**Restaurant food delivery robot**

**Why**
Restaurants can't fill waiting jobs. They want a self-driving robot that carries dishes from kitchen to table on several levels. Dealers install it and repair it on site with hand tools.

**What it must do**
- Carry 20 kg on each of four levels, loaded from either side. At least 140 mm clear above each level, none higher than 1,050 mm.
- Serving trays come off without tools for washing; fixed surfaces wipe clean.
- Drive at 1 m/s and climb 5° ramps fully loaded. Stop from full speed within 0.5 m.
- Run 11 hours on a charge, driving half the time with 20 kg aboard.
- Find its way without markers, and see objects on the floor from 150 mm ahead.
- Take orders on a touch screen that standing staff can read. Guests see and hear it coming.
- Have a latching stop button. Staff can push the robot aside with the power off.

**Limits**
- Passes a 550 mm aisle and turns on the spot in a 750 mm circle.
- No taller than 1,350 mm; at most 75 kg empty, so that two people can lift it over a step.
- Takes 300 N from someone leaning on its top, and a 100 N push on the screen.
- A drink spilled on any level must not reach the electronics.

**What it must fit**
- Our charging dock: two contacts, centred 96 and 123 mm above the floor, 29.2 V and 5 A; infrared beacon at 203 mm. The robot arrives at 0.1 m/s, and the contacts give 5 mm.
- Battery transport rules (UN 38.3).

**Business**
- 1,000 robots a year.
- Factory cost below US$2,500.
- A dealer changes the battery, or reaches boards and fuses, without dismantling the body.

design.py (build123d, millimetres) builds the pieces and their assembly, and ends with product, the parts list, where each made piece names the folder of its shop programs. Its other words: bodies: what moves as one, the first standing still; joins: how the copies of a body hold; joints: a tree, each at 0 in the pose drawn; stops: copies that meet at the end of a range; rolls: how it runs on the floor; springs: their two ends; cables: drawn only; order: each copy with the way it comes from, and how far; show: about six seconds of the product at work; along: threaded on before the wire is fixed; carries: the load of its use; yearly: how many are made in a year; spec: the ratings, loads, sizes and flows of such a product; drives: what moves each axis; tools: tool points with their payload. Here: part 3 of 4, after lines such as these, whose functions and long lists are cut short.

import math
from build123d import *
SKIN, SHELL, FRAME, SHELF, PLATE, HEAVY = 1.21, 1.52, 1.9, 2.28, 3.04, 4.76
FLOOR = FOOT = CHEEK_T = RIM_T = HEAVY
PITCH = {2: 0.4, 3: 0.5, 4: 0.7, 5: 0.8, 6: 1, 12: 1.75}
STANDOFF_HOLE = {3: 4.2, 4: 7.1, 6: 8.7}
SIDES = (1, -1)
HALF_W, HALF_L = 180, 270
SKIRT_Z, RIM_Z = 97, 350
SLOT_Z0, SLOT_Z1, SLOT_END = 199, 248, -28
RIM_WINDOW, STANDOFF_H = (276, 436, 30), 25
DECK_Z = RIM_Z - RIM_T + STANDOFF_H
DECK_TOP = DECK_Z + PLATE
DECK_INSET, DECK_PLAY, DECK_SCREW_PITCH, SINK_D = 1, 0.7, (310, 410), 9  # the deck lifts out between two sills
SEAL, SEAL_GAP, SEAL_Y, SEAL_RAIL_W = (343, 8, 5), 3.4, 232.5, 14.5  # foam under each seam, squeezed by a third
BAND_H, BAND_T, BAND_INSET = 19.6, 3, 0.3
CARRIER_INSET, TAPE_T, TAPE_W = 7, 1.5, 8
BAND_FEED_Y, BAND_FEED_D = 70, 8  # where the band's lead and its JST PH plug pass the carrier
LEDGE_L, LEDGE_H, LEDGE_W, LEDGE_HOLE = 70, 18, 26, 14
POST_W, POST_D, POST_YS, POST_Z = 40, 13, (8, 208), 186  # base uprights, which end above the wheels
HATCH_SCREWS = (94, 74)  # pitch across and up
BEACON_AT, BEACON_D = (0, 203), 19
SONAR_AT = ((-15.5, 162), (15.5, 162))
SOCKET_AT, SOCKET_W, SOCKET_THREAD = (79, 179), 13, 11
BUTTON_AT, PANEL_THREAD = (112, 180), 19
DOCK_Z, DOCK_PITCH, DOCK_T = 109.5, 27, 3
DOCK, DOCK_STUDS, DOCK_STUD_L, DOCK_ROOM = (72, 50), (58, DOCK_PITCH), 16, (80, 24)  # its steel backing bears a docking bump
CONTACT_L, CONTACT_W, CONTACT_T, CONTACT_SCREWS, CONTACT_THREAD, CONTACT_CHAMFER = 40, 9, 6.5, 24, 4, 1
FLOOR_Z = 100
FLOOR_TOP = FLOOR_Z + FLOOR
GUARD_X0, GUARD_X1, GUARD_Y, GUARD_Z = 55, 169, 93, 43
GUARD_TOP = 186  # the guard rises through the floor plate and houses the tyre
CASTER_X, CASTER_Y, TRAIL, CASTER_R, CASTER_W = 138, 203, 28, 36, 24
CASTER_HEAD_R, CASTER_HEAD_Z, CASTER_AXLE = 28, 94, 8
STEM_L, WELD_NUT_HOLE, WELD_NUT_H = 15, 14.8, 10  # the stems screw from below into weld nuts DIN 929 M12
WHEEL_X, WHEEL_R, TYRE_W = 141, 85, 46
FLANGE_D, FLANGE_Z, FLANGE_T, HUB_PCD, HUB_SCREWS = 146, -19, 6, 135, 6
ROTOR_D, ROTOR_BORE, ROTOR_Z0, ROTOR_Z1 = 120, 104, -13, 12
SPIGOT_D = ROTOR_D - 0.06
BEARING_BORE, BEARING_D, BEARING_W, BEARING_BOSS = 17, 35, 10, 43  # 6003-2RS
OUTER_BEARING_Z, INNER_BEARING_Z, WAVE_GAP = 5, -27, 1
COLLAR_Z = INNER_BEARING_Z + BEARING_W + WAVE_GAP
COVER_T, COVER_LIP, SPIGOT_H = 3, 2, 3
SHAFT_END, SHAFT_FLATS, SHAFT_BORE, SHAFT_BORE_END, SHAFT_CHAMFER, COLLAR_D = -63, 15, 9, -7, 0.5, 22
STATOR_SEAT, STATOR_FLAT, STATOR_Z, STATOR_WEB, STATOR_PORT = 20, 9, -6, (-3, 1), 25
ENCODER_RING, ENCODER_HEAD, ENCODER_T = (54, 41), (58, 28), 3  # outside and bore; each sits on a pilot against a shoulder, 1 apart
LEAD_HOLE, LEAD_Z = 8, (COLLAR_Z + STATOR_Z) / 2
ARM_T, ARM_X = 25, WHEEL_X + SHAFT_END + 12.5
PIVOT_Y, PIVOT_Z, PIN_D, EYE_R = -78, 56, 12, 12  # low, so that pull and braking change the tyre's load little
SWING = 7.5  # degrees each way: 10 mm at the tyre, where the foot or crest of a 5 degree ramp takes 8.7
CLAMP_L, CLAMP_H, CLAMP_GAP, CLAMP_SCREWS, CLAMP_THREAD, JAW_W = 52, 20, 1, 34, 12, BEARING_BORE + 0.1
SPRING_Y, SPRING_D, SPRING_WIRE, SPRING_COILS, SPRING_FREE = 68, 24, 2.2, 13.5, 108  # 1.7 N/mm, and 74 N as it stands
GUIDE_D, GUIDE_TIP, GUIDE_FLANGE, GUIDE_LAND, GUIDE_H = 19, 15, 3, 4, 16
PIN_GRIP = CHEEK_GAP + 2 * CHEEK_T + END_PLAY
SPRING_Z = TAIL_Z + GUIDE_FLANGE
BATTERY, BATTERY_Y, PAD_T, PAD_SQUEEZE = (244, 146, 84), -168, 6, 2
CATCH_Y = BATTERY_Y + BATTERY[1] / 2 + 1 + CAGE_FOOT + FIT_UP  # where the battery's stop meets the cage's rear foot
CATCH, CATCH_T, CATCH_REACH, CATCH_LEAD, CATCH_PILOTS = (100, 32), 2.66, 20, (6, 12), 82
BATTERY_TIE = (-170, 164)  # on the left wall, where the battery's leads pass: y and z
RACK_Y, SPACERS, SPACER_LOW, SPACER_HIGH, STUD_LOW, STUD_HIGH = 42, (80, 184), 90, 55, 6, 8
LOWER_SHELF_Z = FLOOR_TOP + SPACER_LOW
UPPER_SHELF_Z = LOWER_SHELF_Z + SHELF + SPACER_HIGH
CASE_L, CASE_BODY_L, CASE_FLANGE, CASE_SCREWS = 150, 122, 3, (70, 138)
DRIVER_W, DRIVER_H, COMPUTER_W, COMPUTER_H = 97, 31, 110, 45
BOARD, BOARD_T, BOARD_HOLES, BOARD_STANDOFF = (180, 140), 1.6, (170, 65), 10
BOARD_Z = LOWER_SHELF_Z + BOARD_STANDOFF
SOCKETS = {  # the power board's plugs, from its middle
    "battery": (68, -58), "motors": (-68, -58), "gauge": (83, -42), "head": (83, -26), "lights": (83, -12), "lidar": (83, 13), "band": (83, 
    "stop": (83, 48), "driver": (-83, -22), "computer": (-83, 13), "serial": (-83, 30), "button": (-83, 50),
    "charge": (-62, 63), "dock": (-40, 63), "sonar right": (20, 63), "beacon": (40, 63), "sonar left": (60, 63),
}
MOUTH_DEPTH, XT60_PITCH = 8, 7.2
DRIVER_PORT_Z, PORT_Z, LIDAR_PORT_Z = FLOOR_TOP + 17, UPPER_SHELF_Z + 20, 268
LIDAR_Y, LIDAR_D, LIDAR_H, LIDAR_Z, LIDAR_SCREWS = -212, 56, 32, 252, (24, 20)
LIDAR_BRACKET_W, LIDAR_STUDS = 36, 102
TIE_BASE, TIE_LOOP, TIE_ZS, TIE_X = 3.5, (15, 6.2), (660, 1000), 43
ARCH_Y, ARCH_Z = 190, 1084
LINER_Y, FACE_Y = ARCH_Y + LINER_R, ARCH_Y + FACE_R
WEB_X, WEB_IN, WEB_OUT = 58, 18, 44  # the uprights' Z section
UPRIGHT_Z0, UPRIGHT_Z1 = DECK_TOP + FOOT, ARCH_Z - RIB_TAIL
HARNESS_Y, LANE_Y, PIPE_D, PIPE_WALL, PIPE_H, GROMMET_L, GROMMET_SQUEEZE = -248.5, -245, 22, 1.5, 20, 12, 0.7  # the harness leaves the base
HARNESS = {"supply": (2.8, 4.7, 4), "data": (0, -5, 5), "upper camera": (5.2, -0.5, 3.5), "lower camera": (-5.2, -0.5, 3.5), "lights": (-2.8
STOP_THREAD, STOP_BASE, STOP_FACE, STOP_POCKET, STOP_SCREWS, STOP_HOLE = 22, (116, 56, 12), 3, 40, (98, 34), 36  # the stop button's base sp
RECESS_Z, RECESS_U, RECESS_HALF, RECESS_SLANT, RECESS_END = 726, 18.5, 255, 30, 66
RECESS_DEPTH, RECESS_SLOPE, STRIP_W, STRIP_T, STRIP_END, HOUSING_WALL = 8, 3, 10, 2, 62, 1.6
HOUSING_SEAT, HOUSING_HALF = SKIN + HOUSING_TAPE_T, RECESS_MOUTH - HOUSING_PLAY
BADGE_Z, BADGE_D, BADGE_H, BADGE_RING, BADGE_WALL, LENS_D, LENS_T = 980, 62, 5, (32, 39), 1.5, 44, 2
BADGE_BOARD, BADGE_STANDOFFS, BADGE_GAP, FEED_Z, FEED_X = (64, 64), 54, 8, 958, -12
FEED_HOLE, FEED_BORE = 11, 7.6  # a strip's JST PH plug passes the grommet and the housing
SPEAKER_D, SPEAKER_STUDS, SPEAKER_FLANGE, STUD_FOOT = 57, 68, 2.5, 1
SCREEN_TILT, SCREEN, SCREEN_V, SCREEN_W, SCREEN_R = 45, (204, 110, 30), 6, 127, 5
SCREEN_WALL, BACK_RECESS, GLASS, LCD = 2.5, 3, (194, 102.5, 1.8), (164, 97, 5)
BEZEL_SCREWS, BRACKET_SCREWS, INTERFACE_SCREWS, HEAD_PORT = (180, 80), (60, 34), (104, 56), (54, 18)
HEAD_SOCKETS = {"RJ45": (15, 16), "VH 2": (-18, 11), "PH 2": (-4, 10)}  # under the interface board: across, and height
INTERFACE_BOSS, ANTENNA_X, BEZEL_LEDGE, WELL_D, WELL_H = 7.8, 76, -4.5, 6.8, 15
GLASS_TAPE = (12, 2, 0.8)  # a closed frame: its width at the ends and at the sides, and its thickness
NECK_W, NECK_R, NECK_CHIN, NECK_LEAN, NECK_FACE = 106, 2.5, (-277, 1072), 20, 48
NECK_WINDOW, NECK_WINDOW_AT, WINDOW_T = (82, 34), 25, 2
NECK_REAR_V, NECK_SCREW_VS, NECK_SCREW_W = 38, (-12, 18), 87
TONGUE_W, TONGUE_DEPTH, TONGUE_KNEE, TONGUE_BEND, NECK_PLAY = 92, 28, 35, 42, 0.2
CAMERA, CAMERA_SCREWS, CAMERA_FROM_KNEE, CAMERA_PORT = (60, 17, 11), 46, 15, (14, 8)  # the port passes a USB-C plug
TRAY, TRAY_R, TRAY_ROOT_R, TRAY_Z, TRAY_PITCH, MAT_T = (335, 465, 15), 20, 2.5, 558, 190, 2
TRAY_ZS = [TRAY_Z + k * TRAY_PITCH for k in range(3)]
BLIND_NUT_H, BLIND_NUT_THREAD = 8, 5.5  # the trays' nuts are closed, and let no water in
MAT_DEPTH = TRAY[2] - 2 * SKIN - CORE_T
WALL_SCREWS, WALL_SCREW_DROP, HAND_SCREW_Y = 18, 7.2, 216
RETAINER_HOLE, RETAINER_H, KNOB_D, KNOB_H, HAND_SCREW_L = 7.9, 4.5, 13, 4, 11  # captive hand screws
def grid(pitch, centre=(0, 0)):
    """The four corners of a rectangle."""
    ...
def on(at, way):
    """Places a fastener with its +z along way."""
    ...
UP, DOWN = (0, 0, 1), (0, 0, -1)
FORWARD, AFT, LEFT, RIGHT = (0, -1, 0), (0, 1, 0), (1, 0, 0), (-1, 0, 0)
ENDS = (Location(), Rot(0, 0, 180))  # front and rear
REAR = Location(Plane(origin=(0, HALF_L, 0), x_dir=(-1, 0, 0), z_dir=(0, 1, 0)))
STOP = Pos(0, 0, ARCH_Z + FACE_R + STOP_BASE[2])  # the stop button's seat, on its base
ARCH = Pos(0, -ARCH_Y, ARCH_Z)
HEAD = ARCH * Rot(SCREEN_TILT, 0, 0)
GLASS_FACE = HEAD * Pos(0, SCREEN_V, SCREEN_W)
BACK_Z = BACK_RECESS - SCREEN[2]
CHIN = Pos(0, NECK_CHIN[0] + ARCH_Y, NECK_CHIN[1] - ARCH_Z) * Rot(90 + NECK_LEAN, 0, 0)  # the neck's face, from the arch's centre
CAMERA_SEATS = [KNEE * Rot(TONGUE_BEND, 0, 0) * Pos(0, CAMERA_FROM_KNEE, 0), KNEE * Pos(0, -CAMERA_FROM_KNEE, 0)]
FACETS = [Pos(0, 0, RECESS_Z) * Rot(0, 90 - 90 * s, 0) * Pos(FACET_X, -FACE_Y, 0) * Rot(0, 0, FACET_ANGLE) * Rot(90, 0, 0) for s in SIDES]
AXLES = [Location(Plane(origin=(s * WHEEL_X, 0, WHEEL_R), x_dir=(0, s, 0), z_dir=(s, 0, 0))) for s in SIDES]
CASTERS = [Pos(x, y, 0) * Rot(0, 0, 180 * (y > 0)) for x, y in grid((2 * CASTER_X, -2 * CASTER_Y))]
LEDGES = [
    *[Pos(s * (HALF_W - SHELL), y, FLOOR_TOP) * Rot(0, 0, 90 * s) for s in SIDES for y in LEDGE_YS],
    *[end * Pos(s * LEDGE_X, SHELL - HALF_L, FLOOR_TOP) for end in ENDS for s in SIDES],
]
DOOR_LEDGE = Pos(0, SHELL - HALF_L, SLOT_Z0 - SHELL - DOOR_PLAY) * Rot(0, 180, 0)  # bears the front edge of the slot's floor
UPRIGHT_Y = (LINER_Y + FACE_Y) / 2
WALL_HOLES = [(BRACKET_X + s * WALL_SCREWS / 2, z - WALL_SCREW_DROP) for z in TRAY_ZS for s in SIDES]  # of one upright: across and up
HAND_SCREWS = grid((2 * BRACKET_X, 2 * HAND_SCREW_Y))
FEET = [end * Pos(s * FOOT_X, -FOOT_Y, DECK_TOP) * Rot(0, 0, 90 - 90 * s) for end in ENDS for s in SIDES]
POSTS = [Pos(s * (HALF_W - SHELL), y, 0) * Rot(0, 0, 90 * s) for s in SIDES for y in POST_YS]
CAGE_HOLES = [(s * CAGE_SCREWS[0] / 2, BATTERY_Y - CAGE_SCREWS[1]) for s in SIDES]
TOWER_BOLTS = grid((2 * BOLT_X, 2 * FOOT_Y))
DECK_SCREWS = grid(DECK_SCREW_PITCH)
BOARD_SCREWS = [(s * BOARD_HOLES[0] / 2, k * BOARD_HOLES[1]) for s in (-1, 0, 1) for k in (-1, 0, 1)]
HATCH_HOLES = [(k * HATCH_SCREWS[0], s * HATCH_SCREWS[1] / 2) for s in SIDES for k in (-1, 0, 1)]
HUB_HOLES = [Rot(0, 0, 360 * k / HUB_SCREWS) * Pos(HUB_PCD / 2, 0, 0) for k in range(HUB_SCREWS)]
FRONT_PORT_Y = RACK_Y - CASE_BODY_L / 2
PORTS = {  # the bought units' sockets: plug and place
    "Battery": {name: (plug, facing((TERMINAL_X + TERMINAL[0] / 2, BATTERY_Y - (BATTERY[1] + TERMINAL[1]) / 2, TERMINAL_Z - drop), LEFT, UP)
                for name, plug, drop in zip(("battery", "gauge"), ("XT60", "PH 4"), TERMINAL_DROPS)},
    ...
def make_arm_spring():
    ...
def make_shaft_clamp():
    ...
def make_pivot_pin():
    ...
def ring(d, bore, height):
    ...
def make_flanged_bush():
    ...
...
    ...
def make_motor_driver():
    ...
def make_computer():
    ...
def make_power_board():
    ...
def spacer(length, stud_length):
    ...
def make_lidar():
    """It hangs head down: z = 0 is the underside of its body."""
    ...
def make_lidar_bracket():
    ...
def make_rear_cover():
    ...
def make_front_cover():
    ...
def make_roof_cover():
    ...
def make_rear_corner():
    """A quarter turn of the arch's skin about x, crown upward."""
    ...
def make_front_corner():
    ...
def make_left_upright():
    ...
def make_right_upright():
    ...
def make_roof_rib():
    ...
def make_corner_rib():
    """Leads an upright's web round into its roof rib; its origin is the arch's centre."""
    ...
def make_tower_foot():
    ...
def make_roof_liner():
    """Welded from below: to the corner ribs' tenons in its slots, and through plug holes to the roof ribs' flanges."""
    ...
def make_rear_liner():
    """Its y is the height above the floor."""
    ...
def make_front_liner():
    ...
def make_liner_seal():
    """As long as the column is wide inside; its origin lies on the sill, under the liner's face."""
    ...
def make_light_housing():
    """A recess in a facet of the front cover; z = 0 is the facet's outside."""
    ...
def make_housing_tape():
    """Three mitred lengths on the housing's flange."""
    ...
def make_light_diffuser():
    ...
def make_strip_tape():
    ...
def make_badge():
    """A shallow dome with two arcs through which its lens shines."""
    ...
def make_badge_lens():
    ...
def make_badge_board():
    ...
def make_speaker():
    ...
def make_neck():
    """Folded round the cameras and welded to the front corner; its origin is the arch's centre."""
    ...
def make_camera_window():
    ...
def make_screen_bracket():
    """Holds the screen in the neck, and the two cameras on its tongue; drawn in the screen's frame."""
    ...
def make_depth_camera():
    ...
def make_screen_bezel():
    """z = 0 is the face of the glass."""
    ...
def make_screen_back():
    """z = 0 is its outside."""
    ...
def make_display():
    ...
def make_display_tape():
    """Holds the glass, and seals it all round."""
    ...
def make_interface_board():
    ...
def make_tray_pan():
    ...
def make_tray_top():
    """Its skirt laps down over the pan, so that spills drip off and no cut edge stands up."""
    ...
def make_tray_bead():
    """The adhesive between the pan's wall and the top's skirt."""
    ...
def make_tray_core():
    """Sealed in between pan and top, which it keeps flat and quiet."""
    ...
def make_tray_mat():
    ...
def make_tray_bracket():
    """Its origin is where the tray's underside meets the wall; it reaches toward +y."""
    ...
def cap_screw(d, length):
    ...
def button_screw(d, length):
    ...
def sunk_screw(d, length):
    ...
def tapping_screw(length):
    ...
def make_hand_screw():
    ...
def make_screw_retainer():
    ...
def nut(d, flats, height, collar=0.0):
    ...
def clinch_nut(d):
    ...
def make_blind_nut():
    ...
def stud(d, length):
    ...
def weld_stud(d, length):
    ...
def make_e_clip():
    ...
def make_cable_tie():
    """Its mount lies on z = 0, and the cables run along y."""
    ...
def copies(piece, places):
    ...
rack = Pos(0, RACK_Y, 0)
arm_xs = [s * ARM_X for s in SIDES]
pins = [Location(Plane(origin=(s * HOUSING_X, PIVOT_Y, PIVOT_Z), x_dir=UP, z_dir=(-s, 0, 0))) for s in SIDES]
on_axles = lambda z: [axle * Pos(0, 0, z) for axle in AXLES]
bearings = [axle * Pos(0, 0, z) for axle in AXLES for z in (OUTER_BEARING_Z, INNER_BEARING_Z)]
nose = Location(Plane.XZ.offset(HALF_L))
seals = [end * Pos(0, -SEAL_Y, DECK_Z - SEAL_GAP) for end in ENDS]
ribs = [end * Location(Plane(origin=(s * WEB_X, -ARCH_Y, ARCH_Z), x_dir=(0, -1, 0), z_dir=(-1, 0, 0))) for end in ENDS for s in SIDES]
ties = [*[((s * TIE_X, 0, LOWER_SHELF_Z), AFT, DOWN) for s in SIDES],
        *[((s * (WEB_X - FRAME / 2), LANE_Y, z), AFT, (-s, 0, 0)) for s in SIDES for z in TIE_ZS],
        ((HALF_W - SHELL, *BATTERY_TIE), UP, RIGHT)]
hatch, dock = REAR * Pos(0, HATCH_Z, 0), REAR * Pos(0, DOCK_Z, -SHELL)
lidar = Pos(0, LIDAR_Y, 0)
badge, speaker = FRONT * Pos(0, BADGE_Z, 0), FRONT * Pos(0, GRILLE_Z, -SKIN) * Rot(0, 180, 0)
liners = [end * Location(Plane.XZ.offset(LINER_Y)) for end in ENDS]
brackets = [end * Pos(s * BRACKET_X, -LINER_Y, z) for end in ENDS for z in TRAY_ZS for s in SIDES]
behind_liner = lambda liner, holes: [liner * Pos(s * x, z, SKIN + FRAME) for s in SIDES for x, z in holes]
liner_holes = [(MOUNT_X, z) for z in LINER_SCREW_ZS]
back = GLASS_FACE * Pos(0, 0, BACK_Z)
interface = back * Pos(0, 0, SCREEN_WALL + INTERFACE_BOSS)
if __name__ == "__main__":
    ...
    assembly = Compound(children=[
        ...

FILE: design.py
        *copies(make_arm_spring(), [Pos(x, SPRING_Y, SPRING_Z) for x in arm_xs]),  # Arm spring
        *copies(make_flanged_bush(), [on((x + s * ARM_T / 2, PIVOT_Y, PIVOT_Z), (s, 0, 0)) for x in arm_xs for s in SIDES]),  # Pivot bush
        *copies(make_pivot_pin(), pins),  # Pivot pin
        *copies(make_e_clip(), [pin * Pos(0, 0, PIN_GRIP + 0.05) for pin in pins]),  # Pin clip
        *copies(make_shaft_clamp(), [Pos(x, 0, WHEEL_R) for x in arm_xs]),  # Shaft clamp
        *copies(cap_screw(6, 30), [on((x, s * CLAMP_SCREWS / 2, WHEEL_R - CLAMP_GAP / 2 - CLAMP_H), DOWN) for x in arm_xs for s in SIDES]),  # Clamp screw
        *copies(make_motor_shaft(), AXLES),  # Motor shaft
        *copies(ring(SHAFT_BORE + 0.5, 6.1, 8), on_axles(SHAFT_END)),  # Shaft seal
        *copies(ring(LEAD_HOLE + 0.2, 7, 6), [axle * on((0, COLLAR_D / 2 - 6, LEAD_Z), (0, 1, 0)) for axle in AXLES]),  # Lead sleeve
        *copies(make_stator(), AXLES),  # Stator
        *copies(ring(*ENCODER_HEAD, ENCODER_T), on_axles(STATOR_WEB[1])),  # Encoder head
        *copies(ring(22.8, BEARING_BORE, BEARING_W), bearings),  # Bearing inner ring
        *copies(ring(BEARING_D, 23.2, BEARING_W), bearings),  # Bearing outer ring
        *copies(ring(COLLAR_D, BEARING_BORE + 0.3, WAVE_GAP), on_axles(COLLAR_Z - WAVE_GAP)),  # Wave washer
        *copies(make_hub_shell(), AXLES),  # Hub shell
        *copies(ring(SPIGOT_D, ROTOR_BORE, ROTOR_Z1 - ROTOR_Z0), on_axles(ROTOR_Z0)),  # Magnet ring
        *copies(ring(*ENCODER_RING, ENCODER_T), on_axles(OUTER_BEARING_Z)),  # Encoder ring
        *copies(make_tyre(), AXLES),  # Tyre
        *copies(make_hub_cover(), AXLES),  # Hub cover
        *copies(button_screw(4, 8), [axle * hole * on((0, 0, FLANGE_Z - COVER_T), DOWN) for axle in AXLES for hole in HUB_HOLES]),  # Hub screw
        Pos(0, BATTERY_Y, FLOOR_TOP) * make_battery(),  # Battery-1
        Pos(0, CATCH_Y, FLOOR_TOP) * make_battery_stop(),  # Battery stop-1
        Pos(0, CATCH_Y, FLOOR_TOP + CATCH_T) * make_battery_keeper(),  # Battery keeper-1
        Pos(0, BATTERY_Y, FLOOR_TOP + BATTERY[2]) * make_battery_pad(),  # Battery pad-1
        Pos(0, BATTERY_Y, FLOOR_TOP) * make_battery_cage(),  # Battery cage-1
        *copies(clinch_nut(5), [Pos(x, y, FLOOR_TOP + FRAME) for x, y in CAGE_HOLES]),  # Cage nut
        *copies(button_screw(5, 10), [on((x, y, FLOOR_Z), DOWN) for x, y in CAGE_HOLES]),  # Cage screw
        rack * Pos(0, 0, FLOOR_TOP) * make_motor_driver(),  # Motor driver-1
        rack * Pos(0, 0, UPPER_SHELF_Z + SHELF) * make_computer(),  # Computer-1
        *copies(button_screw(4, 8), [rack * Pos(x, y, z + CASE_FLANGE) for z in (FLOOR_TOP, UPPER_SHELF_Z + SHELF) for x, y in grid(CASE_SCREWS)]),  # Case screw
        *copies(spacer(SPACER_LOW, STUD_LOW), [rack * Pos(x, y, FLOOR_TOP) for x, y in grid(SPACERS)]),  # Long spacer
        *copies(spacer(SPACER_HIGH, STUD_HIGH), [rack * Pos(x, y, LOWER_SHELF_Z + SHELF) for x, y in grid(SPACERS)]),  # Short spacer
        rack * Pos(0, 0, LOWER_SHELF_Z) * make_lower_shelf(),  # Lower shelf-1
        *copies(ring(STANDOFF_HOLE[3], 3, BOARD_STANDOFF), [rack * Pos(x, y, LOWER_SHELF_Z) for x, y in BOARD_SCREWS]),  # Board standoff
        rack * Pos(0, 0, BOARD_Z) * make_power_board(),  # Power board-1
        *copies(button_screw(3, 6), [rack * Pos(x, y, BOARD_Z + BOARD_T) for x, y in BOARD_SCREWS]),  # Board screw
        rack * Pos(0, 0, UPPER_SHELF_Z) * make_upper_shelf(),  # Upper shelf-1
        *copies(clinch_nut(4), [rack * on((x, y, UPPER_SHELF_Z), DOWN) for x, y in grid(CASE_SCREWS)]),  # Shelf nut
        *copies(button_screw(4, 8), [rack * Pos(x, y, UPPER_SHELF_Z + SHELF) for x, y in grid(SPACERS)]),  # Shelf screw
        Pos(0, 0, SKIRT_Z) * make_left_shell(),  # Left shell-1
        Pos(0, 0, SKIRT_Z) * make_right_shell(),  # Right shell-1
        nose * Pos(0, SLOT_Z1, 0) * make_nose_panel(),  # Nose panel-1
        nose * Pos(0, SKIRT_Z, 0) * make_battery_door(),  # Battery door-1
        REAR * make_rear_panel(),  # Rear panel-1
        Pos(0, 0, SLOT_Z0 - SHELL) * make_slot_floor(),  # Slot floor-1
        Pos(0, 0, SLOT_Z0) * make_slot_wall(),  # Slot wall-1
        Pos(0, 0, SLOT_Z1) * make_slot_ceiling(),  # Slot ceiling-1
        *copies(stud(4, 12), [lidar * Pos(s * LIDAR_STUDS / 2, 0, SLOT_Z1) for s in SIDES]),  # Lidar stud
        *copies(make_ledge(), [*LEDGES, DOOR_LEDGE]),  # Ledge
        *copies(clinch_nut(6), [ledge * Pos(0, LEDGE_HOLE, FRAME) for ledge in LEDGES]),  # Ledge nut
        *copies(button_screw(6, 12), [ledge * on((0, LEDGE_HOLE, -FLOOR), DOWN) for ledge in LEDGES]),  # Ledge screw
        *copies(make_base_upright(), [Pos(0, 0, POST_Z) * post for post in POSTS]),  # Base upright
        Pos(0, 0, RIM_Z - RIM_T) * make_rim(),  # Rim-1
        *copies(ring(STANDOFF_HOLE[6], 6, STANDOFF_H), [Pos(x, y, RIM_Z - RIM_T) for x, y in TOWER_BOLTS]),  # Tower standoff
        *copies(ring(STANDOFF_HOLE[4], 4, STANDOFF_H), [Pos(x, y, RIM_Z - RIM_T) for x, y in DECK_SCREWS]),  # Deck standoff
        *copies(make_seal_rail(), [end * Pos(0, -SEAL_Y - SEAL[1] / 2, RIM_Z) for end in ENDS]),  # Seal rail
        *copies(make_deck_seal(), seals),  # Deck seal
        *copies(make_band_carrier(), [end * Pos(0, 0, RIM_Z) for end in ENDS]),  # Band carrier

        on((HALF_W - CARRIER_INSET, BAND_FEED_Y, RIM_Z + BAND_H / 2), (-1, 0, 0)) * ring(BAND_FEED_D + 0.4, 2.6, 4),  # Band sleeve-1
        Pos(0, 0, RIM_Z + BAND_H / 2) * make_band_tape(),  # Band LED tape-1
        Pos(0, 0, RIM_Z) * make_band_diffuser(),  # Band diffuser-1
        Pos(0, 0, RIM_Z + BAND_H) * make_band_seal(),  # Band seal-1
        *copies(make_hatch_rail(), [hatch * end * Pos(0, HATCH_SCREWS[1] / 2, -SHELL) for end in ENDS]),  # Hatch rail
        *copies(clinch_nut(3), [hatch * on((x, y, -SHELL - FRAME), DOWN) for x, y in HATCH_HOLES]),  # Hatch nut
        hatch * make_hatch(),  # Hatch-1
        *copies(button_screw(3, 6), [hatch * Pos(x, y, 0) for x, y in HATCH_HOLES]),  # Hatch screw
        STOP * Pos(0, 0, -STOP_BASE[2]) * make_stop_base(),  # Stop base-1
        STOP * make_stop_button(),  # Stop button-1
        STOP * on((0, 0, -STOP_FACE), DOWN) * nut(STOP_THREAD, 27, 4),  # Stop nut-1
        *copies(clinch_nut(4), [STOP * on((x, y, -STOP_BASE[2] - SKIN - FRAME), DOWN) for x, y in grid(STOP_SCREWS)]),  # Roof nut
        *copies(button_screw(4, 20), [STOP * Pos(x, y, 0) for x, y in grid(STOP_SCREWS)]),  # Roof screw
        REAR * Pos(*BUTTON_AT) * make_power_button(),  # Power button-1
        *copies(nut(PANEL_THREAD, 22, 3), [REAR * on((*at, -SHELL), DOWN) for at in (BUTTON_AT, *SONAR_AT)]),  # Panel nut
        REAR * Pos(*SOCKET_AT) * make_charge_socket(),  # Charge socket-1
        REAR * on((*SOCKET_AT, -SHELL), DOWN) * nut(SOCKET_THREAD, 14, 3),  # Socket nut-1
        REAR * Pos(*BEACON_AT) * make_beacon_sensor(),  # Beacon sensor-1
        *copies(make_sonar(), [REAR * Pos(*at) for at in SONAR_AT]),  # Sonar
        dock * make_dock_block(),  # Dock block-1
        *copies(weld_stud(4, DOCK_STUD_L), [dock * on((x, y, 0), DOWN) for x, y in grid(DOCK_STUDS)]),  # Dock stud
        dock * Pos(0, 0, -DOCK_T) * make_dock_plate(),  # Dock plate-1
        *copies(nut(4, 7, 3.2, 1.8), [dock * on((x, y, -DOCK_T - HEAVY), DOWN) for x, y in grid(DOCK_STUDS)]),  # Dock nut
        *copies(make_dock_contact(), [dock * Pos(0, s * DOCK_PITCH / 2, 0) for s in SIDES]),  # Dock contact
        *copies(button_screw(3, 6), [dock * on((x, y, -DOCK_T), DOWN) for x, y in grid((CONTACT_SCREWS, DOCK_PITCH))]),  # Contact screw
        dock * Pos(0, 0, SHELL) * tapping_screw(9.5),  # Dock screw-1
        lidar * Pos(0, 0, LIDAR_Z) * make_lidar(),  # Lidar-1
        lidar * Pos(0, 0, SLOT_Z1 + SHELL) * make_lidar_bracket(),  # Lidar bracket-1
        *copies(button_screw(3, 8), [lidar * Pos(x, y, LIDAR_Z + LIDAR_H + SHELF) for x, y in grid(LIDAR_SCREWS)]),  # Lidar screw
        *copies(nut(4, 7, 3.2, 1.8), [lidar * Pos(s * LIDAR_STUDS / 2, 0, SLOT_Z1 + SHELL + SHELF) for s in SIDES]),  # Lidar nut
        Pos(0, 0, DECK_Z) * make_deck(),  # Deck-1
        *copies(sunk_screw(4, 8), [Pos(x, y, DECK_TOP - SINK_D / 2 + 1.12 * 4) for x, y in DECK_SCREWS]),  # Deck screw
        Pos(0, 0, DECK_Z) * make_front_sill(),  # Front sill-1
        ENDS[1] * Pos(0, 0, DECK_Z) * make_rear_sill(),  # Rear sill-1
        Pos(0, HARNESS_Y, DECK_Z) * make_standpipe(),  # Standpipe-1
        Pos(0, HARNESS_Y, DECK_TOP + PIPE_H) * make_harness_grommet(),  # Grommet-1
        *copies(cap_screw(6, 16), [Pos(x, y, DECK_TOP + FOOT) for x, y in TOWER_BOLTS]),  # Tower bolt
        ARCH * make_front_cover(),  # Front cover-1
        ENDS[1] * ARCH * make_rear_cover(),  # Rear cover-1
        Pos(0, 0, ARCH_Z) * Rot(-90, 0, 0) * make_roof_cover(),  # Roof cover-1
        HEAD * make_front_corner(),  # Front corner-1
        ENDS[1] * HEAD * make_rear_corner(),  # Rear corner-1
        *copies(make_left_upright(), [end * Pos(WEB_X, -UPRIGHT_Y, UPRIGHT_Z0) for end in ENDS]),  # Left upright
        *copies(make_right_upright(), [end * Pos(-WEB_X, -UPRIGHT_Y, UPRIGHT_Z0) for end in ENDS]),  # Right upright
        *copies(clinch_nut(3), [place for liner in liners for place in behind_liner(liner, WALL_HOLES)]),  # Wall nut
        *copies(clinch_nut(4), behind_liner(liners[0], liner_holes)),  # Liner nut
        *copies(grommet(FEED_HOLE, 8, FRAME), [on((s * (WEB_X + FRAME / 2), -UPRIGHT_Y, FEED_Z), (-s, 0, 0)) for s in SIDES]),  # Lead grommet
        *copies(make_tower_foot(), FEET),  # Tower foot
        *copies(make_roof_rib(), [end * Pos(WEB_X, 0, ARCH_Z + UPRIGHT_Y - ARCH_Y) * Rot(-90, 0, 0) for end in ENDS]),  # Roof rib
        *copies(make_corner_rib(), ribs),  # Corner rib
        *copies(make_cable_tie(), [Location(Plane(origin=foot, x_dir=across, z_dir=way)) for foot, across, way in ties]),  # Cable tie
        Pos(0, 0, ARCH_Z) * make_roof_liner(),  # Roof liner-1
        liners[0] * make_front_liner(),  # Front liner-1
        liners[1] * make_rear_liner(),  # Rear liner-1
        *copies(make_liner_seal(), [liner * Pos(0, DECK_TOP, 0) for liner in liners]),  # Liner seal
        *copies(button_screw(4, 8), [liners[0] * on((s * x, z, 0), DOWN) for s in SIDES for x, z in liner_holes]),  # Liner screw
        *copies(make_light_housing(), FACETS),  # Light housing
        *copies(make_housing_tape(), [facet * Pos(0, 0, -HOUSING_SEAT) for facet in FACETS]),  # Housing tape
        *copies(make_strip_tape(), [facet * Pos(0, 0, -RECESS_DEPTH - STRIP_T - TAPE_T) for facet in FACETS]),  # Strip LED tape
        *copies(make_light_diffuser(), [facet * Pos(0, 0, -RECESS_DEPTH - STRIP_T) for facet in FACETS]),  # Light diffuser
        badge * make_badge(),  # Badge-1
        badge * Pos(0, 0, BADGE_H - BADGE_WALL - LENS_T) * make_badge_lens(),  # Badge lens-1
        *copies(ring(STANDOFF_HOLE[3], 3, BADGE_GAP), [badge * on((s * BADGE_STANDOFFS / 2, 0, 0), DOWN) for s in SIDES]),  # Badge standoff
        badge * Pos(0, 0, -BADGE_GAP - BOARD_T) * make_badge_board(),  # Badge board-1
        *copies(button_screw(3, 6), [badge * on((s * BADGE_STANDOFFS / 2, 0, -BADGE_GAP - BOARD_T), DOWN) for s in SIDES]),  # Badge screw
        *copies(weld_stud(3, 8), [speaker * Pos(0, s * SPEAKER_STUDS / 2, 0) for s in SIDES]),  # Speaker stud
        speaker * ring(SPEAKER_D, SPEAKER_D - 5, 1.5 * STUD_FOOT),  # Speaker gasket-1
        speaker * Pos(0, 0, STUD_FOOT) * make_speaker(),  # Speaker-1
        *copies(nut(3, 5.5, 2.4, 1.6), [speaker * Pos(0, s * SPEAKER_STUDS / 2, STUD_FOOT + SPEAKER_FLANGE) for s in SIDES]),  # Speaker nut
        ARCH * make_neck(),  # Neck-1
        ARCH * CHIN * Pos(0, NECK_WINDOW_AT, -SKIN - WINDOW_T) * make_camera_window(),  # Camera window-1
        HEAD * make_screen_bracket(),  # Screen bracket-1
        *copies(clinch_nut(4), [HEAD * on((s * (NECK_W / 2 - SKIN - NECK_PLAY - SHELL), v, NECK_SCREW_W), (-s, 0, 0)) for s in SIDES for v in NECK_SCREW_VS]),  # Neck nut
        *copies(button_screw(4, 6), [HEAD * on((s * NECK_W / 2, v, NECK_SCREW_W), (s, 0, 0)) for s in SIDES for v in NECK_SCREW_VS]),  # Neck screw
        *copies(make_depth_camera(), [HEAD * seat for seat in CAMERA_SEATS]),  # Depth camera
        *copies(cap_screw(2, 6), [HEAD * seat * on((s * CAMERA_SCREWS / 2, 0, -SHELL), DOWN) for seat in CAMERA_SEATS for s in SIDES]),  # Camera screw
        back * make_screen_back(),  # Screen back-1
        *copies(tapping_screw(9.5), [back * on((x, y, -SHELL), DOWN) for x, y in grid(BRACKET_SCREWS)]),  # Bracket screw
        interface * make_interface_board(),  # Interface board-1
        *copies(tapping_screw(9.5), [interface * Pos(x, y, BOARD_T) for x, y in grid(INTERFACE_SCREWS)]),  # Interface screw
        *copies(slab(12, 40, 0.5, 1), [back * Pos(s * ANTENNA_X, 0, SCREEN_WALL) for s in SIDES]),  # Antenna
        GLASS_FACE * make_screen_bezel(),  # Screen bezel-1
        GLASS_FACE * Pos(0, 0, -GLASS[2] - GLASS_TAPE[2]) * make_display_tape(),  # Display tape-1
        GLASS_FACE * make_display(),  # Display-1
        *copies(tapping_screw(9.5), [back * on((x, y, WELL_H - SCREEN_WALL), DOWN) for x, y in grid(BEZEL_SCREWS)]),  # Bezel screw
        *copies(make_tray_pan(), [Pos(0, 0, z) for z in TRAY_ZS]),  # Tray pan
        *copies(make_blind_nut(), [Pos(x, y, z + SKIN) for z in TRAY_ZS for x, y in HAND_SCREWS]),  # Tray nut
        *copies(make_tray_core(), [Pos(0, 0, z + SKIN) for z in TRAY_ZS]),  # Tray core
        *copies(make_tray_top(), [Pos(0, 0, z + TRAY[2]) * Rot(180, 0, 0) for z in TRAY_ZS]),  # Tray top
        *copies(make_tray_bead(), [Pos(0, 0, z) for z in TRAY_ZS]),  # Tray bead
        *copies(make_tray_mat(), [Pos(0, 0, z + TRAY[2] - MAT_DEPTH) for z in TRAY_ZS]),  # Tray mat
        *copies(make_tray_bracket(), brackets),  # Tray bracket
        *copies(button_screw(3, 8), [b * on((s * WALL_SCREWS / 2, PLATE, -WALL_SCREW_DROP), (0, 1, 0)) for b in brackets for s in SIDES]),  # Wall screw
        *copies(make_screw_retainer(), [b * on((0, LINER_Y - HAND_SCREW_Y, -PLATE), DOWN) for b in brackets]),  # Screw retainer
        *copies(make_hand_screw(), [b * on((0, LINER_Y - HAND_SCREW_Y, -PLATE - RETAINER_H), DOWN) for b in brackets]),  # Hand screw
    ])


# ---------------------------------------------------------------- the product


def some(piece, *numbers):
    return [f"{piece}-{n}" for n in numbers]


def run(piece, count, group=1):
    """The copies of a piece that belong to the given one of several like groups."""
    return some(piece, *range(count * (group - 1) + 1, count * group + 1))


def put(names, way=None, travel=30, *further):
    """A step of the order; further ways and travels lead on outward."""
    step = {"put": [names] if isinstance(names, str) else names}
    if further:
        return {**step, "path": [list(Vector(w) * t) for w, t in zip((way, *further[::2]), (travel, *further[1::2]))]}
    return {**step, "from": list(way), "travel": travel} if way is not None else step


def group(name, *steps):
    return {"group": name, "steps": list(steps)}


def axis(place, sign=1):
    return Plane(place).z_dir * sign


def at(place, *point):
    return tuple((place * Pos(*point)).position)


def made(material, finish, folder=None):
    return {"material": material, "finish": finish, **({"folder": folder} if folder else {})}


def bought(name, material=None, finish=None, grams=None, **more):
    return {k: v for k, v in dict(bought=name, material=material, finish=finish, grams=grams, **more).items() if v is not None}


def thread(d, start, end, male=False, pitch=None):
    return {"male": male, "d": d, "pitch": pitch or PITCH[d], "from": list(start), "to": list(end)}


def cable(d, points, finish="black rubber", bodies=()):
    """A cable along a polyline, its corners rounded to a little over three diameters; bodies names what carries its first points."""
    corners = [Vector(p) for p in points]
    ways = [(b - a).normalized() for a, b in zip(corners, corners[1:])]
    owners = [*bodies, *["frame"] * len(points)]
    through = [[owners[0], list(corners[0]), list(ways[0])]]
    for owner, corner, before, after in zip(owners[1:], corners[1:], ways, ways[1:]):
        reach = max(3.2 * d * math.tan(math.radians(before.get_angle(after)) / 2), 2 * d)
        through += [[owner, list(corner - before * reach), list(before)], [owner, list(corner + after * reach), list(after)]]
    return {"d": d, "finish": finish, "through": through + [[owners[len(points) - 1], list(corners[-1]), list(ways[-1])]]}


def from_socket(name, height, pin=0):
    """A lead's first two points: its plug on the power board, and straight above it."""
    x, y = SOCKETS[name]
    return [(x + pin, y + RACK_Y, BOARD_Z + BOARD_T), (x + pin, y + RACK_Y, height)]


def to_fitting(place, depth, turn_y, height):
    """A lead's last three points: down to a fitting of the rear panel, and into its back."""
    x, z = -place[0], place[1]
    return [(x, turn_y, height), (x, turn_y, z), (x, HALF_L - depth, z)]


def into_port(unit, name, straight, pin=0):
    """A lead's last two points: straight out from a bought unit's socket, and on its floor."""
    place = PORTS[unit][name][1]
    return [at(place, pin, 0, straight), at(place, pin, 0, -MOUTH_DEPTH)]


def to_battery(name, height, turn_y, lane, pin=0):
    """From the power board down to the left wheel's housing, over it, and along the wall past the battery to its sockets behind the door."""
    x, low, (tie_y, tie_z), (last, floor) = SOCKETS[name][0] + pin, GUARD_TOP + 4, BATTERY_TIE, into_port("Battery", name, 0, pin)
    return [*from_socket(name, height, pin), (x, turn_y, height), (x, turn_y, low), (lane, turn_y, low), (lane, -GUARD_Y - 20, low),
            (lane, tie_y + 20, tie_z), (lane, tie_y - 20, tie_z), (lane, *last[1:]), floor]


def to_driver(name, height, ahead, pin=0):
    """From the power board over the shelf's front edge, and down into the motor driver."""
    x, y = SOCKETS[name][0] + pin, FRONT_PORT_Y - ahead
    return [*from_socket(name, height, pin), (x, y, height), (x, y, DRIVER_PORT_Z + 55), *into_port("Motor driver", name, ahead, pin)]


def up_the_column(name, height, lane):
    """Forward over the lidar, up through the standpipe, and aside to pass the speaker."""
    x, y, _ = HARNESS[name]
    return [(x, -170, height), (x, HARNESS_Y + y, height), (x, HARNESS_Y + y, 430), (lane, LANE_Y, 620)]


def service_loop(lane, y, z, across):
    """Above its last tie a lead crosses the column; that slack lets the head rise out of the neck and be unplugged."""
    return [(lane, LANE_Y, TIE_ZS[1] + 12), (lane, y, z), (across, y, z)]


def into_head(plug, across):
    x, height = HEAD_SOCKETS[plug]
    floor = SCREEN_W + BACK_Z + SCREEN_WALL + INTERFACE_BOSS - height + MOUTH_DEPTH
    return [at(HEAD, across, -34, 42), at(HEAD, x, SCREEN_V, 56), at(HEAD, x, SCREEN_V, floor)]


def into_camera(seat, across):
    return [at(HEAD * seat, across, 0, -15), at(HEAD * seat, 0, 0, -15), at(HEAD * seat, 0, 0, 0)]


def motor_cables(n):
    s, arm, axle = SIDES[n], f"{HANDS[n]} arm", AXLES[n]
    tied = LOWER_SHELF_Z - TIE_BASE - 1 - TIE_LOOP[0] + TIE_LOOP[1] / 2
    loop = [at(axle, 0, 0, LEAD_Z - 10), (s * 58, 0, WHEEL_R), (s * 58, 40, WHEEL_R), (s * 60, 40, 148), (s * 64, 0, tied),
            *into_port("Motor driver", HANDS[n], tied - FLOOR_TOP - DRIVER_H)]  # its bow takes up the arm's swing
    tails = [[at(axle, x, y, LEAD_Z - 10), at(axle, x, y, LEAD_Z - y), at(axle, x, STATOR_PORT + reach, LEAD_Z - y), at(axle, x, STATOR_PORT + reach, end)]
             for x, y, reach, end in ((-1.1, -1.1, -4, STATOR_WEB[0]), (1.1, -1.1, -4, STATOR_WEB[0]), (1.1, 1.1, 4, STATOR_WEB[0]), (-1.1, 1.1, 0, STATOR_WEB[1]))]
    return [cable(6, loop, bodies=[arm] * 3), *[cable(2.1, tail, colour, [arm] * 4) for tail, colour in zip(tails, ("yellow plastic", "green plastic", "blue plastic", "black plastic"))]]


def strip_lead(n):
    s, y, u = SIDES[n], -FACE_Y + BADGE_GAP - 1, RECESS_U + RECESS_SLOPE + STRIP_W / 2
    along, depth = s * (FEED_Z - RECESS_Z), RECESS_DEPTH + STRIP_T + TAPE_T
    return cable(2, [(s * 27, y, FEED_Z), (s * 38, y, FEED_Z), (s * 50, -UPRIGHT_Y, FEED_Z), (s * 70, -UPRIGHT_Y, FEED_Z), (s * 95, -240, FEED_Z),
                     at(FACETS[n], u, along, -depth - 9), at(FACETS[n], u, along, -depth)])


def drive_unit_steps(n):
    """Pins one arm, raises it against its spring for the droop plate, builds a hub motor, and clamps it in from below."""
    k, name = n + 1, HANDS[n]
    out, inward = (SIDES[n], 0, 0), (-SIDES[n], 0, 0)
    bearing = lambda which: some("Bearing inner ring", which) + some("Bearing outer ring", which)
    return [
        put(f"Spring guide-{2 * k}", DOWN, 110), put(f"Guide screw-{2 * k}", UP), put(f"Arm spring-{k}", DOWN, 110),
        group(f"{name} arm", put(f"Swing arm-{k}"), put(f"Pivot bush-{2 * k - 1}", LEFT, 15), put(f"Pivot bush-{2 * k}", RIGHT, 15),
              put(f"Spring guide-{2 * k - 1}", UP), put(f"Guide screw-{2 * k - 1}", DOWN)),
        put(f"@{name} arm", DOWN, 90), put(f"Pivot pin-{k}", out, 44), put(f"Pin clip-{k}", DOWN, 30),
        put(f"Droop plate-{k}", inward, 40), put(run("Plate screw", 2, k), UP, 20),
        group(f"{name} stator", put(f"Motor shaft-{k}"), put(f"Shaft seal-{k}", inward, 12), put(f"Lead sleeve-{k}", UP, 12),
              put(f"Stator-{k}", out, 40), put(f"Encoder head-{k}", out)),
        # Each bearing is pressed in by its outer ring. A guide fixture holds shaft and shell in line while the stator enters the magnets.
        group(f"{name} cover", put(f"Hub cover-{k}"), put(bearing(2 * k), out, 20)),
        group(f"{name} motor", put(f"Hub shell-{k}"), put(bearing(2 * k - 1), inward, 40), put(f"Magnet ring-{k}", inward, 40),
              put(f"Encoder ring-{k}", inward, 40), put(f"Tyre-{k}", out, 50), put(f"@{name} stator", inward, 50), put(f"Wave washer-{k}", inward, 50),
              put(f"@{name} cover", inward, 50), put(run("Hub screw", HUB_SCREWS, k), inward, 15)),
        put(f"@{name} motor", DOWN, 135), put(f"Shaft clamp-{k}", DOWN), put(run("Clamp screw", 2, k), DOWN),
    ]


def column_steps(n):
    """Welds the uprights and feet into one end cover."""
    cover, inside, outside = ("Front cover-1", "Rear cover-1")[n], (0, SIDES[n], 0), (0, -SIDES[n], 0)
    nuts = [run("Wall nut", 6, 2 * n + k) + (run("Liner nut", 2, k) if n == 0 else []) for k in (1, 2)]
    names = UPRIGHTS[2 * n:2 * n + 2]
    return [
        *[group(name.lower(), put(name), put(its_nuts, outside, 10)) for name, its_nuts in zip(names, nuts)],
        group(f"column {n + 1}", put(cover), *[put(f"@{name.lower()}", inside, 40) for name in names], put(run("Tower foot", 2, n + 1), DOWN, 10)),
    ]


def tray_steps(k):
    """Bonds one tray, slides it onto its brackets, and runs its four hand screws up."""
    return [
        group(f"tray {k}", put(f"Tray pan-{k}"), put(run("Tray nut", 4, k), UP, 20), put(f"Tray core-{k}", UP, 20), put(f"Tray top-{k}", UP, 20),
              {"put": [f"Tray bead-{k}"], "in_place": "poured"}, put(f"Tray mat-{k}", UP, 20)),
        put(f"@tray {k}", LEFT, 360), put(run("Hand screw", 2, k) + run("Hand screw", 2, k + len(TRAY_ZS)), DOWN, 20, LEFT, 290),
    ]


HANDS = ("left", "right")
UPRIGHTS = [f"{hand.capitalize()} upright-{k}" for k in (1, 2) for hand in HANDS]
CASTER_NAMES = [f"{end} {hand}" for end in ("front", "rear") for hand in HANDS]
BODY, DARK, BLACK, CYAN = "#35363d paint", "#1b1b1e paint", "#161618 plastic", "#52f0f2 plastic"
STEEL, STRUCTURAL, ALLOY, BLACKENED = "steel DC01", "mild steel S235", "aluminium 6061-T6", "blackened steel"
MOTOR_SET = "frameless outer-rotor servo motor set 120 x 25, 24 V 200 W, 7 N m rated, 18 N m peak"
ENCODER = "magnetic ring encoder 54 mm, 4096 counts, 5 V"
HAND_SCREW = "press-in captive thumb screw M4, floating, spring-loaded, with a locking patch"
CASTER = "stem castor M12 x 15, 72 x 24 polyurethane wheel, 60 kg"

pieces = {
    "Floor plate": made(STRUCTURAL, DARK), "Wheel guard": made(STEEL, DARK),
    **{name: made(STRUCTURAL, DARK) for name in ("Inner cheek", "Outer cheek", "Spring bracket", "Battery stop")}, "Battery keeper": made(STEEL, DARK),
    **{name: made(STRUCTURAL, "zinc steel") for name in ("Droop plate", "Dock plate")},
    "Spring guide": made(ALLOY, "aluminium"), "Arm spring": made("spring steel", BLACKENED),
    **{name: made(ALLOY, "blue anodised aluminium") for name in ("Swing arm", "Shaft clamp")}, "Pivot pin": made("steel C45", "zinc steel"),
    "Motor shaft": made("steel C45", BLACKENED), "Hub shell": made("aluminium A380", DARK), "Hub cover": made("aluminium A380", DARK),
    "Battery cage": made(STEEL, DARK), "Battery pad": made("foam", "black rubber"), "Display tape": made("foam", "black rubber"),
    "Deck seal": made("foam", "black rubber"),
    "Lower shelf": made("aluminium 5052-H32", "aluminium"), "Upper shelf": made("aluminium 5052-H32", "aluminium"),
    "Lidar bracket": made("aluminium 5052-H32", "aluminium"), "Power board": made("FR4", "green"), "Badge board": made("FR4", "green"),
    **{name: made(STEEL, BODY) for name in (
        "Left shell", "Right shell", "Nose panel", "Battery door", "Rear panel", "Seal rail", "Slot wall", "Ledge", "Base upright", "Band carrier", "Hatch", "Hatch rail",
        "Front cover", "Rear cover", "Roof cover", "Front corner", "Rear corner", "Left upright", "Right upright", "Roof rib", "Roof liner",
        "Front liner", "Rear liner", "Neck", "Screen bracket", "Tray bracket")},
    "Tray pan": made("aluminium 5052-H32", BODY), "Tray top": made("aluminium 5052-H32", BODY),
    "Slot floor": made(STEEL, DARK), "Slot ceiling": made(STEEL, DARK),
    **{name: made(STRUCTURAL, DARK) for name in ("Deck", "Front sill", "Rear sill", "Standpipe")},
    **{name: made(STRUCTURAL, BODY) for name in ("Rim", "Tower foot", "Corner rib")},
    "Band diffuser": made("acrylic", CYAN), "Light diffuser": made("acrylic", CYAN), "Badge lens": made("acrylic", CYAN),
    "Camera window": made("acrylic", "#08080a plastic"), "Light housing": made("ABS", "#35363d plastic"),
    "Screen bezel": made("ABS", "#35363d plastic"), "Screen back": made("ABS", "#35363d plastic"),
    "Badge": made("ABS", BLACK), "Stop base": made(ALLOY, "#f2c500 paint"), "Dock block": made("PC-ABS V0", BLACK),
    "Dock contact": made("brass C360", "nickel"), "Tray core": made("foam", "grey plastic"), "Tray mat": made("silicone", "#f08c1e plastic"),
}
for name, piece in pieces.items():
    piece["folder"] = name.lower().replace(" ", "_")
pieces["Floor plate"]["threads"] = [thread(4, (x, y, FLOOR), (x, y, 0)) for x, y in grid(SPACERS, (0, RACK_Y)) + grid(CASE_SCREWS, (0, RACK_Y))]
pieces["Spring guide"]["threads"] = [thread(6, (0, 0, GUIDE_H), (0, 0, 0))]
pieces.update({
    "Caster stem": bought(CASTER, "steel", "zinc steel", 110, threads=[thread(12, (0, 0, FLOOR_Z), (0, 0, FLOOR_Z + STEM_L), male=True)]),
    "Caster nut": bought("weld nut DIN 929 M12", STRUCTURAL, DARK, 16, threads=[thread(12, (0, 0, -1.2), (0, 0, WELD_NUT_H))]),
    "Caster fork": bought(CASTER, "PA6", BLACK, 140), "Caster wheel": bought(CASTER, "TPU", "#232326 plastic", 110),
    "Pivot bush": bought("flanged steel-backed PTFE bush 12 x 14 x 12", "steel", "steel", 5),
    "Arm buffer": bought("push-in polyurethane buffer 20 x 6, for a hole of 8", "TPU", "#c8452a plastic", 2.5),
    "Wave washer": bought("wave spring washer 17.3 x 22, 1.6 high free, 150 N at 1 high", "spring steel", BLACKENED, 0.6),
    "Stator": bought(MOTOR_SET, "steel", "copper", 1050), "Magnet ring": bought(MOTOR_SET, "steel", "steel", 530),
    "Encoder head": bought(ENCODER, "FR4", "green plastic", 12), "Encoder ring": bought(ENCODER, "ferrite", BLACK, 12),
    "Bearing inner ring": bought("BEARING 6003"), "Bearing outer ring": bought("BEARING 6003"),
    "Tyre": bought("solid non-marking rubber tyre 170 x 46", "rubber", "#232326 plastic", 470),
    "Battery": bought("LiFePO4 battery 8S 25.6 V 25 Ah with protection board, fuse, thermistor and CAN fuel gauge", "plastic", "#1e9bd7 plastic", 5800),
    "Motor driver": bought("two-channel hub servo driver 24 V, 15 A rated and 30 A peak a channel, CAN, with a hardware stop input and short-circuit braking", "aluminium", "#222225 paint", 420),
    "Computer": bought("fanless navigation computer 12 V 20 W, RS-232, two Ethernet and two USB ports", "aluminium", "aluminium", 900),
    "Long spacer": bought("hexagon spacer M4 x 90 male-female", "brass", "brass", 28, threads=[
        thread(4, (0, 0, 0), (0, 0, -STUD_LOW), male=True), thread(4, (0, 0, SPACER_LOW), (0, 0, SPACER_LOW - 9))]),
    "Short spacer": bought("hexagon spacer M4 x 55 male-female", "brass", "brass", 17, threads=[
        thread(4, (0, 0, 0), (0, 0, -STUD_HIGH), male=True), thread(4, (0, 0, SPACER_HIGH), (0, 0, SPACER_HIGH - 9))]),
    "Band LED tape": bought("LED tape 8 mm, IP65, ice blue, 12 V 8 W", "plastic", "white plastic", 25, flexible=True),
    "Band seal": bought("self-adhesive closed-cell foam tape 6 x 1", "foam", "black rubber", 1.5),
    "Housing tape": bought("double-sided acrylic foam tape 5 x 0.8", "foam", "black rubber", 1.8),
    "Strip LED tape": bought("LED tape 8 mm, ice blue, 12 V 3 W, with two corner joiners", "plastic", "white plastic", 9),
    "Stop button": bought("emergency stop switch 22 mm, latching, two normally closed contacts, 30 V 3 A", "plastic", "#b8262c plastic", 40, threads=[
        thread(STOP_THREAD, (0, 0, 0), (0, 0, -14), True, 1)]),
    "Stop nut": bought("panel nut M22 x 1", "brass", "nickel", 8, threads=[thread(STOP_THREAD, (0, 0, 0), (0, 0, 4), pitch=1)]),
    "Power button": bought("momentary push switch 19 mm, 30 V 3 A", "stainless steel", "stainless steel", 22, threads=[
        thread(PANEL_THREAD, (0, 0, 0), (0, 0, -14), True, 1)]),
    "Panel nut": bought("panel nut M19 x 1", "brass", "nickel", 4, threads=[thread(PANEL_THREAD, (0, 0, 0), (0, 0, 3), pitch=1)]),
    "Charge socket": bought("panel DC socket 5.5 x 2.5, M11 x 1, 30 V 5 A", "plastic", BLACK, 4, threads=[
        thread(SOCKET_THREAD, (0, 0, 0), (0, 0, -12), True, 1)]),
    "Socket nut": bought("panel nut M11 x 1", "brass", "nickel", 2, threads=[thread(SOCKET_THREAD, (0, 0, 0), (0, 0, 3), pitch=1)]),
    "Beacon sensor": bought("infrared docking receiver 19 mm, 5 V", "plastic", "#0c0c10 plastic", 6),
    "Sonar": bought("ultrasonic sensor M19 x 1, 5 V", "aluminium", "aluminium", 10, threads=[thread(PANEL_THREAD, (0, 0, 0), (0, 0, -16), True, 1)]),
    "Lidar": bought("2D lidar 25 m, 905 nm, 270 degrees, Ethernet, 12 V 3 W", "plastic", "#0c0c10 plastic", 180, threads=[
        thread(3, (x, y, LIDAR_H), (x, y, LIDAR_H - 7)) for x, y in grid(LIDAR_SCREWS)]),
    "Grommet": bought("slit six-hole sealing insert for a bore of 19, 12 long, EPDM", "rubber EPDM", "black rubber", 4),
    "Liner seal": bought("silicone edge channel 2.4 x 4.5 for sheet of 1.2", "silicone", "black rubber", 2.5),
    "Tray bead": bought("polyurethane adhesive sealant, food grade", "TPU", "white plastic", 6),
    "Tray nut": bought("blind self-clinching nut M4, closed end", "stainless steel", "stainless steel", 1.3, threads=[thread(4, (0, 0, -0.9), (0, 0, BLIND_NUT_THREAD))]),
    "Lead grommet": bought("rubber grommet 8 x 11 x 2", "rubber", "black rubber", 0.4),
    "Shaft seal": bought("rubber cable bush 6 x 9 x 8", "rubber", "black rubber", 0.4),
    "Lead sleeve": bought("rubber cable sleeve 7 x 8 x 6", "rubber", "black rubber", 0.1),
    "Band sleeve": bought("slit rubber cable sleeve 2.5 x 8 x 4", "rubber", "black rubber", 0.2),
    "Cable tie": bought("cable tie 2.5 on a self-adhesive mount 12.5 x 12.5", "PA6", "white plastic", 1),  # all with one size of loop
    "Speaker gasket": bought("self-adhesive foam gasket 57 x 52 x 1.5", "foam", "black rubber", 0.1),
    "Speaker": bought("speaker 57 mm, 4 ohm 3 W", "steel", BLACKENED, 60),
    "Speaker stud": bought("weld stud M3 x 8", "mild steel S235", "steel", 0.5, threads=[thread(3, (0, 0, STUD_FOOT), (0, 0, 8), male=True)]),
    "Dock stud": bought("weld stud M4 x 16", "mild steel S235", "steel", 1.6, threads=[thread(4, (0, 0, STUD_FOOT), (0, 0, DOCK_STUD_L), male=True)]),
    "Depth camera": bought("depth camera 58 x 45 degrees, USB-C, 5 V 2 W", "aluminium", BLACK, 25, threads=[
        thread(2, (s * CAMERA_SCREWS / 2, 0, 0), (s * CAMERA_SCREWS / 2, 0, 6)) for s in SIDES]),
    "Interface board": bought("Android interface board with Wi-Fi, Ethernet and amplifier, 12 V 6 W", "FR4", "green plastic", 70),
    "Antenna": bought("self-adhesive Wi-Fi antenna 40 x 12", "plastic", BLACK, 1),
    "Display": bought("7 inch touch display 1024 x 600 with cover glass, 5 V 3 W", "glass", "#3f6cb0 plastic", 210),
    "Hand screw": bought(HAND_SCREW, "steel", BLACKENED, 5, threads=[thread(4, (0, 0, -RETAINER_H), (0, 0, -HAND_SCREW_L), male=True)]),
    "Screw retainer": bought(HAND_SCREW, "steel", BLACKENED, 3),

    **{name: bought(size) for name, size in {
        "Plate screw": "ISO4762 M5x12", "Guide screw": "ISO4762 M6x20", "Dock nut": "ISO10511 M4", "Cage nut": "CLINCH M5", "Pin clip": "DIN6799 10",
        "Clamp screw": "ISO4762 M6x30", "Hub screw": "ISO7380 M4x8",
        "Cage screw": "ISO7380 M5x10", "Case screw": "ISO7380 M4x8", "Board standoff": "STANDOFF M3x10", "Board screw": "ISO7380 M3x6",
        "Shelf nut": "CLINCH M4", "Shelf screw": "ISO7380 M4x8", "Ledge nut": "CLINCH M6", "Tower standoff": "STANDOFF M6x25",
        "Hatch nut": "CLINCH M3", "Contact screw": "ISO7380 M3x6", "Lidar screw": "ISO7380 M3x8", "Lidar nut": "ISO10511 M4",
        "Deck standoff": "STANDOFF M4x25", "Tower bolt": "ISO4762 M6x16", "Wall nut": "CLINCH M3", "Liner nut": "CLINCH M4", "Roof nut": "CLINCH M4",
        "Badge standoff": "STANDOFF M3x8", "Badge screw": "ISO7380 M3x6", "Speaker nut": "ISO10511 M3", "Neck nut": "CLINCH M4",
        "Camera screw": "ISO4762 M2x6", "Interface screw": "TAPPING 2.9x9.5"}.items()},
    **{name: bought(size, finish=BLACKENED) for name, size in {
        "Deck screw": "ISO10642 M4x8", "Lidar stud": "STUD M4x12", "Ledge screw": "ISO7380 M6x12", "Hatch screw": "ISO7380 M3x6", "Dock screw": "TAPPING 2.9x9.5",
        "Liner screw": "ISO7380 M4x8", "Wall screw": "ISO7380 M3x8", "Roof screw": "ISO7380 M4x20", "Neck screw": "ISO7380 M4x6", "Bracket screw": "TAPPING 2.9x9.5", "Bezel screw": "TAPPING 2.9x9.5"}.items()},
})

bodies, joints = {"frame": ["Floor plate-1"]}, []
for k, (hand, s) in enumerate(zip(HANDS, SIDES), 1):
    bodies[f"{hand} arm"] = [*[f"{piece}-{k}" for piece in ("Swing arm", "Shaft clamp", "Motor shaft", "Shaft seal", "Lead sleeve", "Stator", "Encoder head", "Wave washer", "Droop plate")],
                             f"Spring guide-{2 * k - 1}", f"Guide screw-{2 * k - 1}", *run("Plate screw", 2, k),
                             *run("Pivot bush", 2, k), *run("Clamp screw", 2, k), *run("Bearing inner ring", 2, k)]
    bodies[f"{hand} wheel"] = [*[f"{piece}-{k}" for piece in ("Hub shell", "Hub cover", "Magnet ring", "Encoder ring", "Tyre")],
                               *run("Hub screw", HUB_SCREWS, k), *run("Bearing outer ring", 2, k)]
    joints += [
        {"name": f"{hand} suspension", "type": "hinge", "on": "frame", "moves": f"{hand} arm", "at": [s * ARM_X, PIVOT_Y, PIVOT_Z], "axis": LEFT,
         "range": [-SWING, SWING]},
        {"name": f"{hand} wheel", "type": "hinge", "on": f"{hand} arm", "moves": f"{hand} wheel", "at": [s * WHEEL_X, 0, WHEEL_R], "axis": LEFT},
    ]
for k, (name, place) in enumerate(zip(CASTER_NAMES, CASTERS), 1):
    bodies[f"{name} fork"], bodies[f"{name} roller"] = [f"Caster fork-{k}"], [f"Caster wheel-{k}"]
    joints += [
        {"name": f"{name} swivel", "type": "hinge", "on": "frame", "moves": f"{name} fork", "at": at(place, 0, 0, CASTER_HEAD_Z), "axis": UP},
        {"name": f"{name} roller", "type": "hinge", "on": f"{name} fork", "moves": f"{name} roller", "at": at(place, 0, TRAIL, CASTER_R), "axis": LEFT},
    ]


def joined(how, *pairs):
    """Joins from pairs of (copy, copies)."""
    return [[one, other, how] for one, others in pairs for other in ([others] if isinstance(others, str) else others)]


joins = [
    # Butt and fillet welds are TIG, and ground flush where they show; laps are spot or plug welded.
    # Caster stems and the screws of hubs, clamps, arms, spring guides, the shell's ledges and the tower go in with medium thread-locker;
    # those of the battery's door and cage go in dry.
    *joined("weld", ("Floor plate-1", [*run("Inner cheek", 2), *run("Outer cheek", 2), *run("Wheel guard", 2), *run("Caster nut", 4), "Battery stop-1"]),
            *[(f"Outer cheek-{k}", [f"Wheel guard-{k}", f"Spring bracket-{k}"]) for k in (1, 2)], ("Battery stop-1", "Battery keeper-1"), ("Front sill-1", "Standpipe-1"),
            *[(side, ["Nose panel-1", "Rear panel-1", "Slot floor-1", "Slot ceiling-1", "Rim-1", *run("Ledge", 2, k), *run("Base upright", 2, k)])
              for k, side in enumerate(("Left shell-1", "Right shell-1"), 1)],
            ("Battery door-1", some("Ledge", 5, 6, 9)), ("Nose panel-1", ["Slot ceiling-1", "Rim-1"]),
            ("Rear panel-1", ["Rim-1", "Ledge-7", "Ledge-8", *run("Hatch rail", 2), *run("Dock stud", 4)]), ("Slot wall-1", ["Slot floor-1", "Slot ceiling-1"]),
            ("Rim-1", run("Band carrier", 2) + run("Seal rail", 2)),
            ("Front cover-1", ["Left upright-1", "Right upright-1", *run("Speaker stud", 2), "Front corner-1", "Neck-1"]),
            ("Rear cover-1", ["Left upright-2", "Right upright-2", "Rear corner-1"]), ("Roof cover-1", ["Front corner-1", "Rear corner-1", *run("Roof rib", 2)]),
            ("Roof liner-1", run("Roof rib", 2) + run("Corner rib", 4)),
            *[(f"Corner rib-{k}", [upright, f"Roof rib-{rib}", f"{end} corner-1"])
              for k, (upright, rib, end) in enumerate(zip(UPRIGHTS, (1, 2, 2, 1), ("Front", "Front", "Rear", "Rear")), 1)],
            ("Neck-1", "Front corner-1"), *[(upright, f"Tower foot-{k}") for k, upright in enumerate(UPRIGHTS, 1)]),
    *joined("press", ("Lower shelf-1", run("Board standoff", len(BOARD_SCREWS))), ("Upper shelf-1", run("Shelf nut", 4)), ("Slot ceiling-1", run("Lidar stud", 2)),
            ("Rim-1", run("Tower standoff", 4) + run("Deck standoff", 4)), ("Front cover-1", run("Badge standoff", 2)), ("Screen bracket-1", run("Neck nut", 4)),
            *[(f"Ledge-{k}", f"Ledge nut-{k}") for k in range(1, 9)], *[(f"Hatch rail-{k}", run("Hatch nut", 3, k)) for k in (1, 2)],
            *[(upright, run("Wall nut", 6, k)) for k, upright in enumerate(UPRIGHTS, 1)], *[(UPRIGHTS[k - 1], run("Liner nut", 2, k)) for k in (1, 2)],
            *[(f"Roof rib-{k}", some("Roof nut", k, k + 2)) for k in (1, 2)],
            *[(f"Tray pan-{k}", run("Tray nut", 4, k)) for k in (1, 2, 3)],
            ("Battery cage-1", run("Cage nut", 2)), ("Band carrier-1", "Band sleeve-1"), ("Standpipe-1", "Grommet-1"),
            ("Floor plate-1", some("Arm buffer", 1, 3)), *[(f"Spring bracket-{k}", f"Arm buffer-{2 * k}") for k in (1, 2)],
            *zip(run("Tray bracket", 12), run("Screw retainer", 12))),
    *[join for k in (1, 2) for join in joined(
        "press", (f"Swing arm-{k}", run("Pivot bush", 2, k)), (f"Motor shaft-{k}", [f"Stator-{k}", f"Shaft seal-{k}", f"Lead sleeve-{k}"]),
        (f"Hub shell-{k}", f"Bearing outer ring-{2 * k - 1}"), (f"Hub cover-{k}", f"Bearing outer ring-{2 * k}"))],
    *[join for k in (1, 2) for join in joined(
        "glue", (f"Hub shell-{k}", [f"Magnet ring-{k}", f"Encoder ring-{k}", f"Tyre-{k}"]), (f"Stator-{k}", f"Encoder head-{k}"),
        (f"Light housing-{k}", [f"Housing tape-{k}", f"Strip LED tape-{k}", f"Light diffuser-{k}"]), ("Front cover-1", f"Housing tape-{k}"))],
    *[[f"Shaft clamp-{k}", f"Motor shaft-{k}", "clamp"] for k in (1, 2)],
    # Pad, seals, gasket, tapes, antennas and tie mounts are self-adhesive; the band is bedded in silicone, as it grows more than steel, and so is the stop button's base, against spills.
    *joined("glue", ("Battery cage-1", "Battery pad-1"), ("Band LED tape-1", run("Band carrier", 2)), ("Band diffuser-1", ["Rim-1", "Band seal-1"]),
            ("Rear panel-1", "Beacon sensor-1"), ("Roof cover-1", "Stop base-1"), ("Badge-1", ["Front cover-1", "Badge lens-1"]), ("Neck-1", "Camera window-1"),
            ("Display tape-1", ["Screen bezel-1", "Display-1"]), ("Screen back-1", run("Antenna", 2)),
            *[(f"Seal rail-{k}", f"Deck seal-{k}") for k in (1, 2)], ("Front cover-1", "Speaker gasket-1"),
            ("Front liner-1", "Liner seal-1"), ("Rear liner-1", "Liner seal-2"), ("Left shell-1", "Cable tie-7"),
            *[(holder, run("Cable tie", 2, k)) for k, holder in enumerate(("Lower shelf-1", *UPRIGHTS[:2]), 1)]),
    *[join for k in (1, 2, 3) for join in joined("glue", *[(f"Tray {shell}-{k}", [f"Tray core-{k}", f"Tray bead-{k}"]) for shell in ("pan", "top")])],
    *[[f"Tray mat-{k}", f"Tray top-{k}", "rests"] for k in (1, 2, 3)],
]
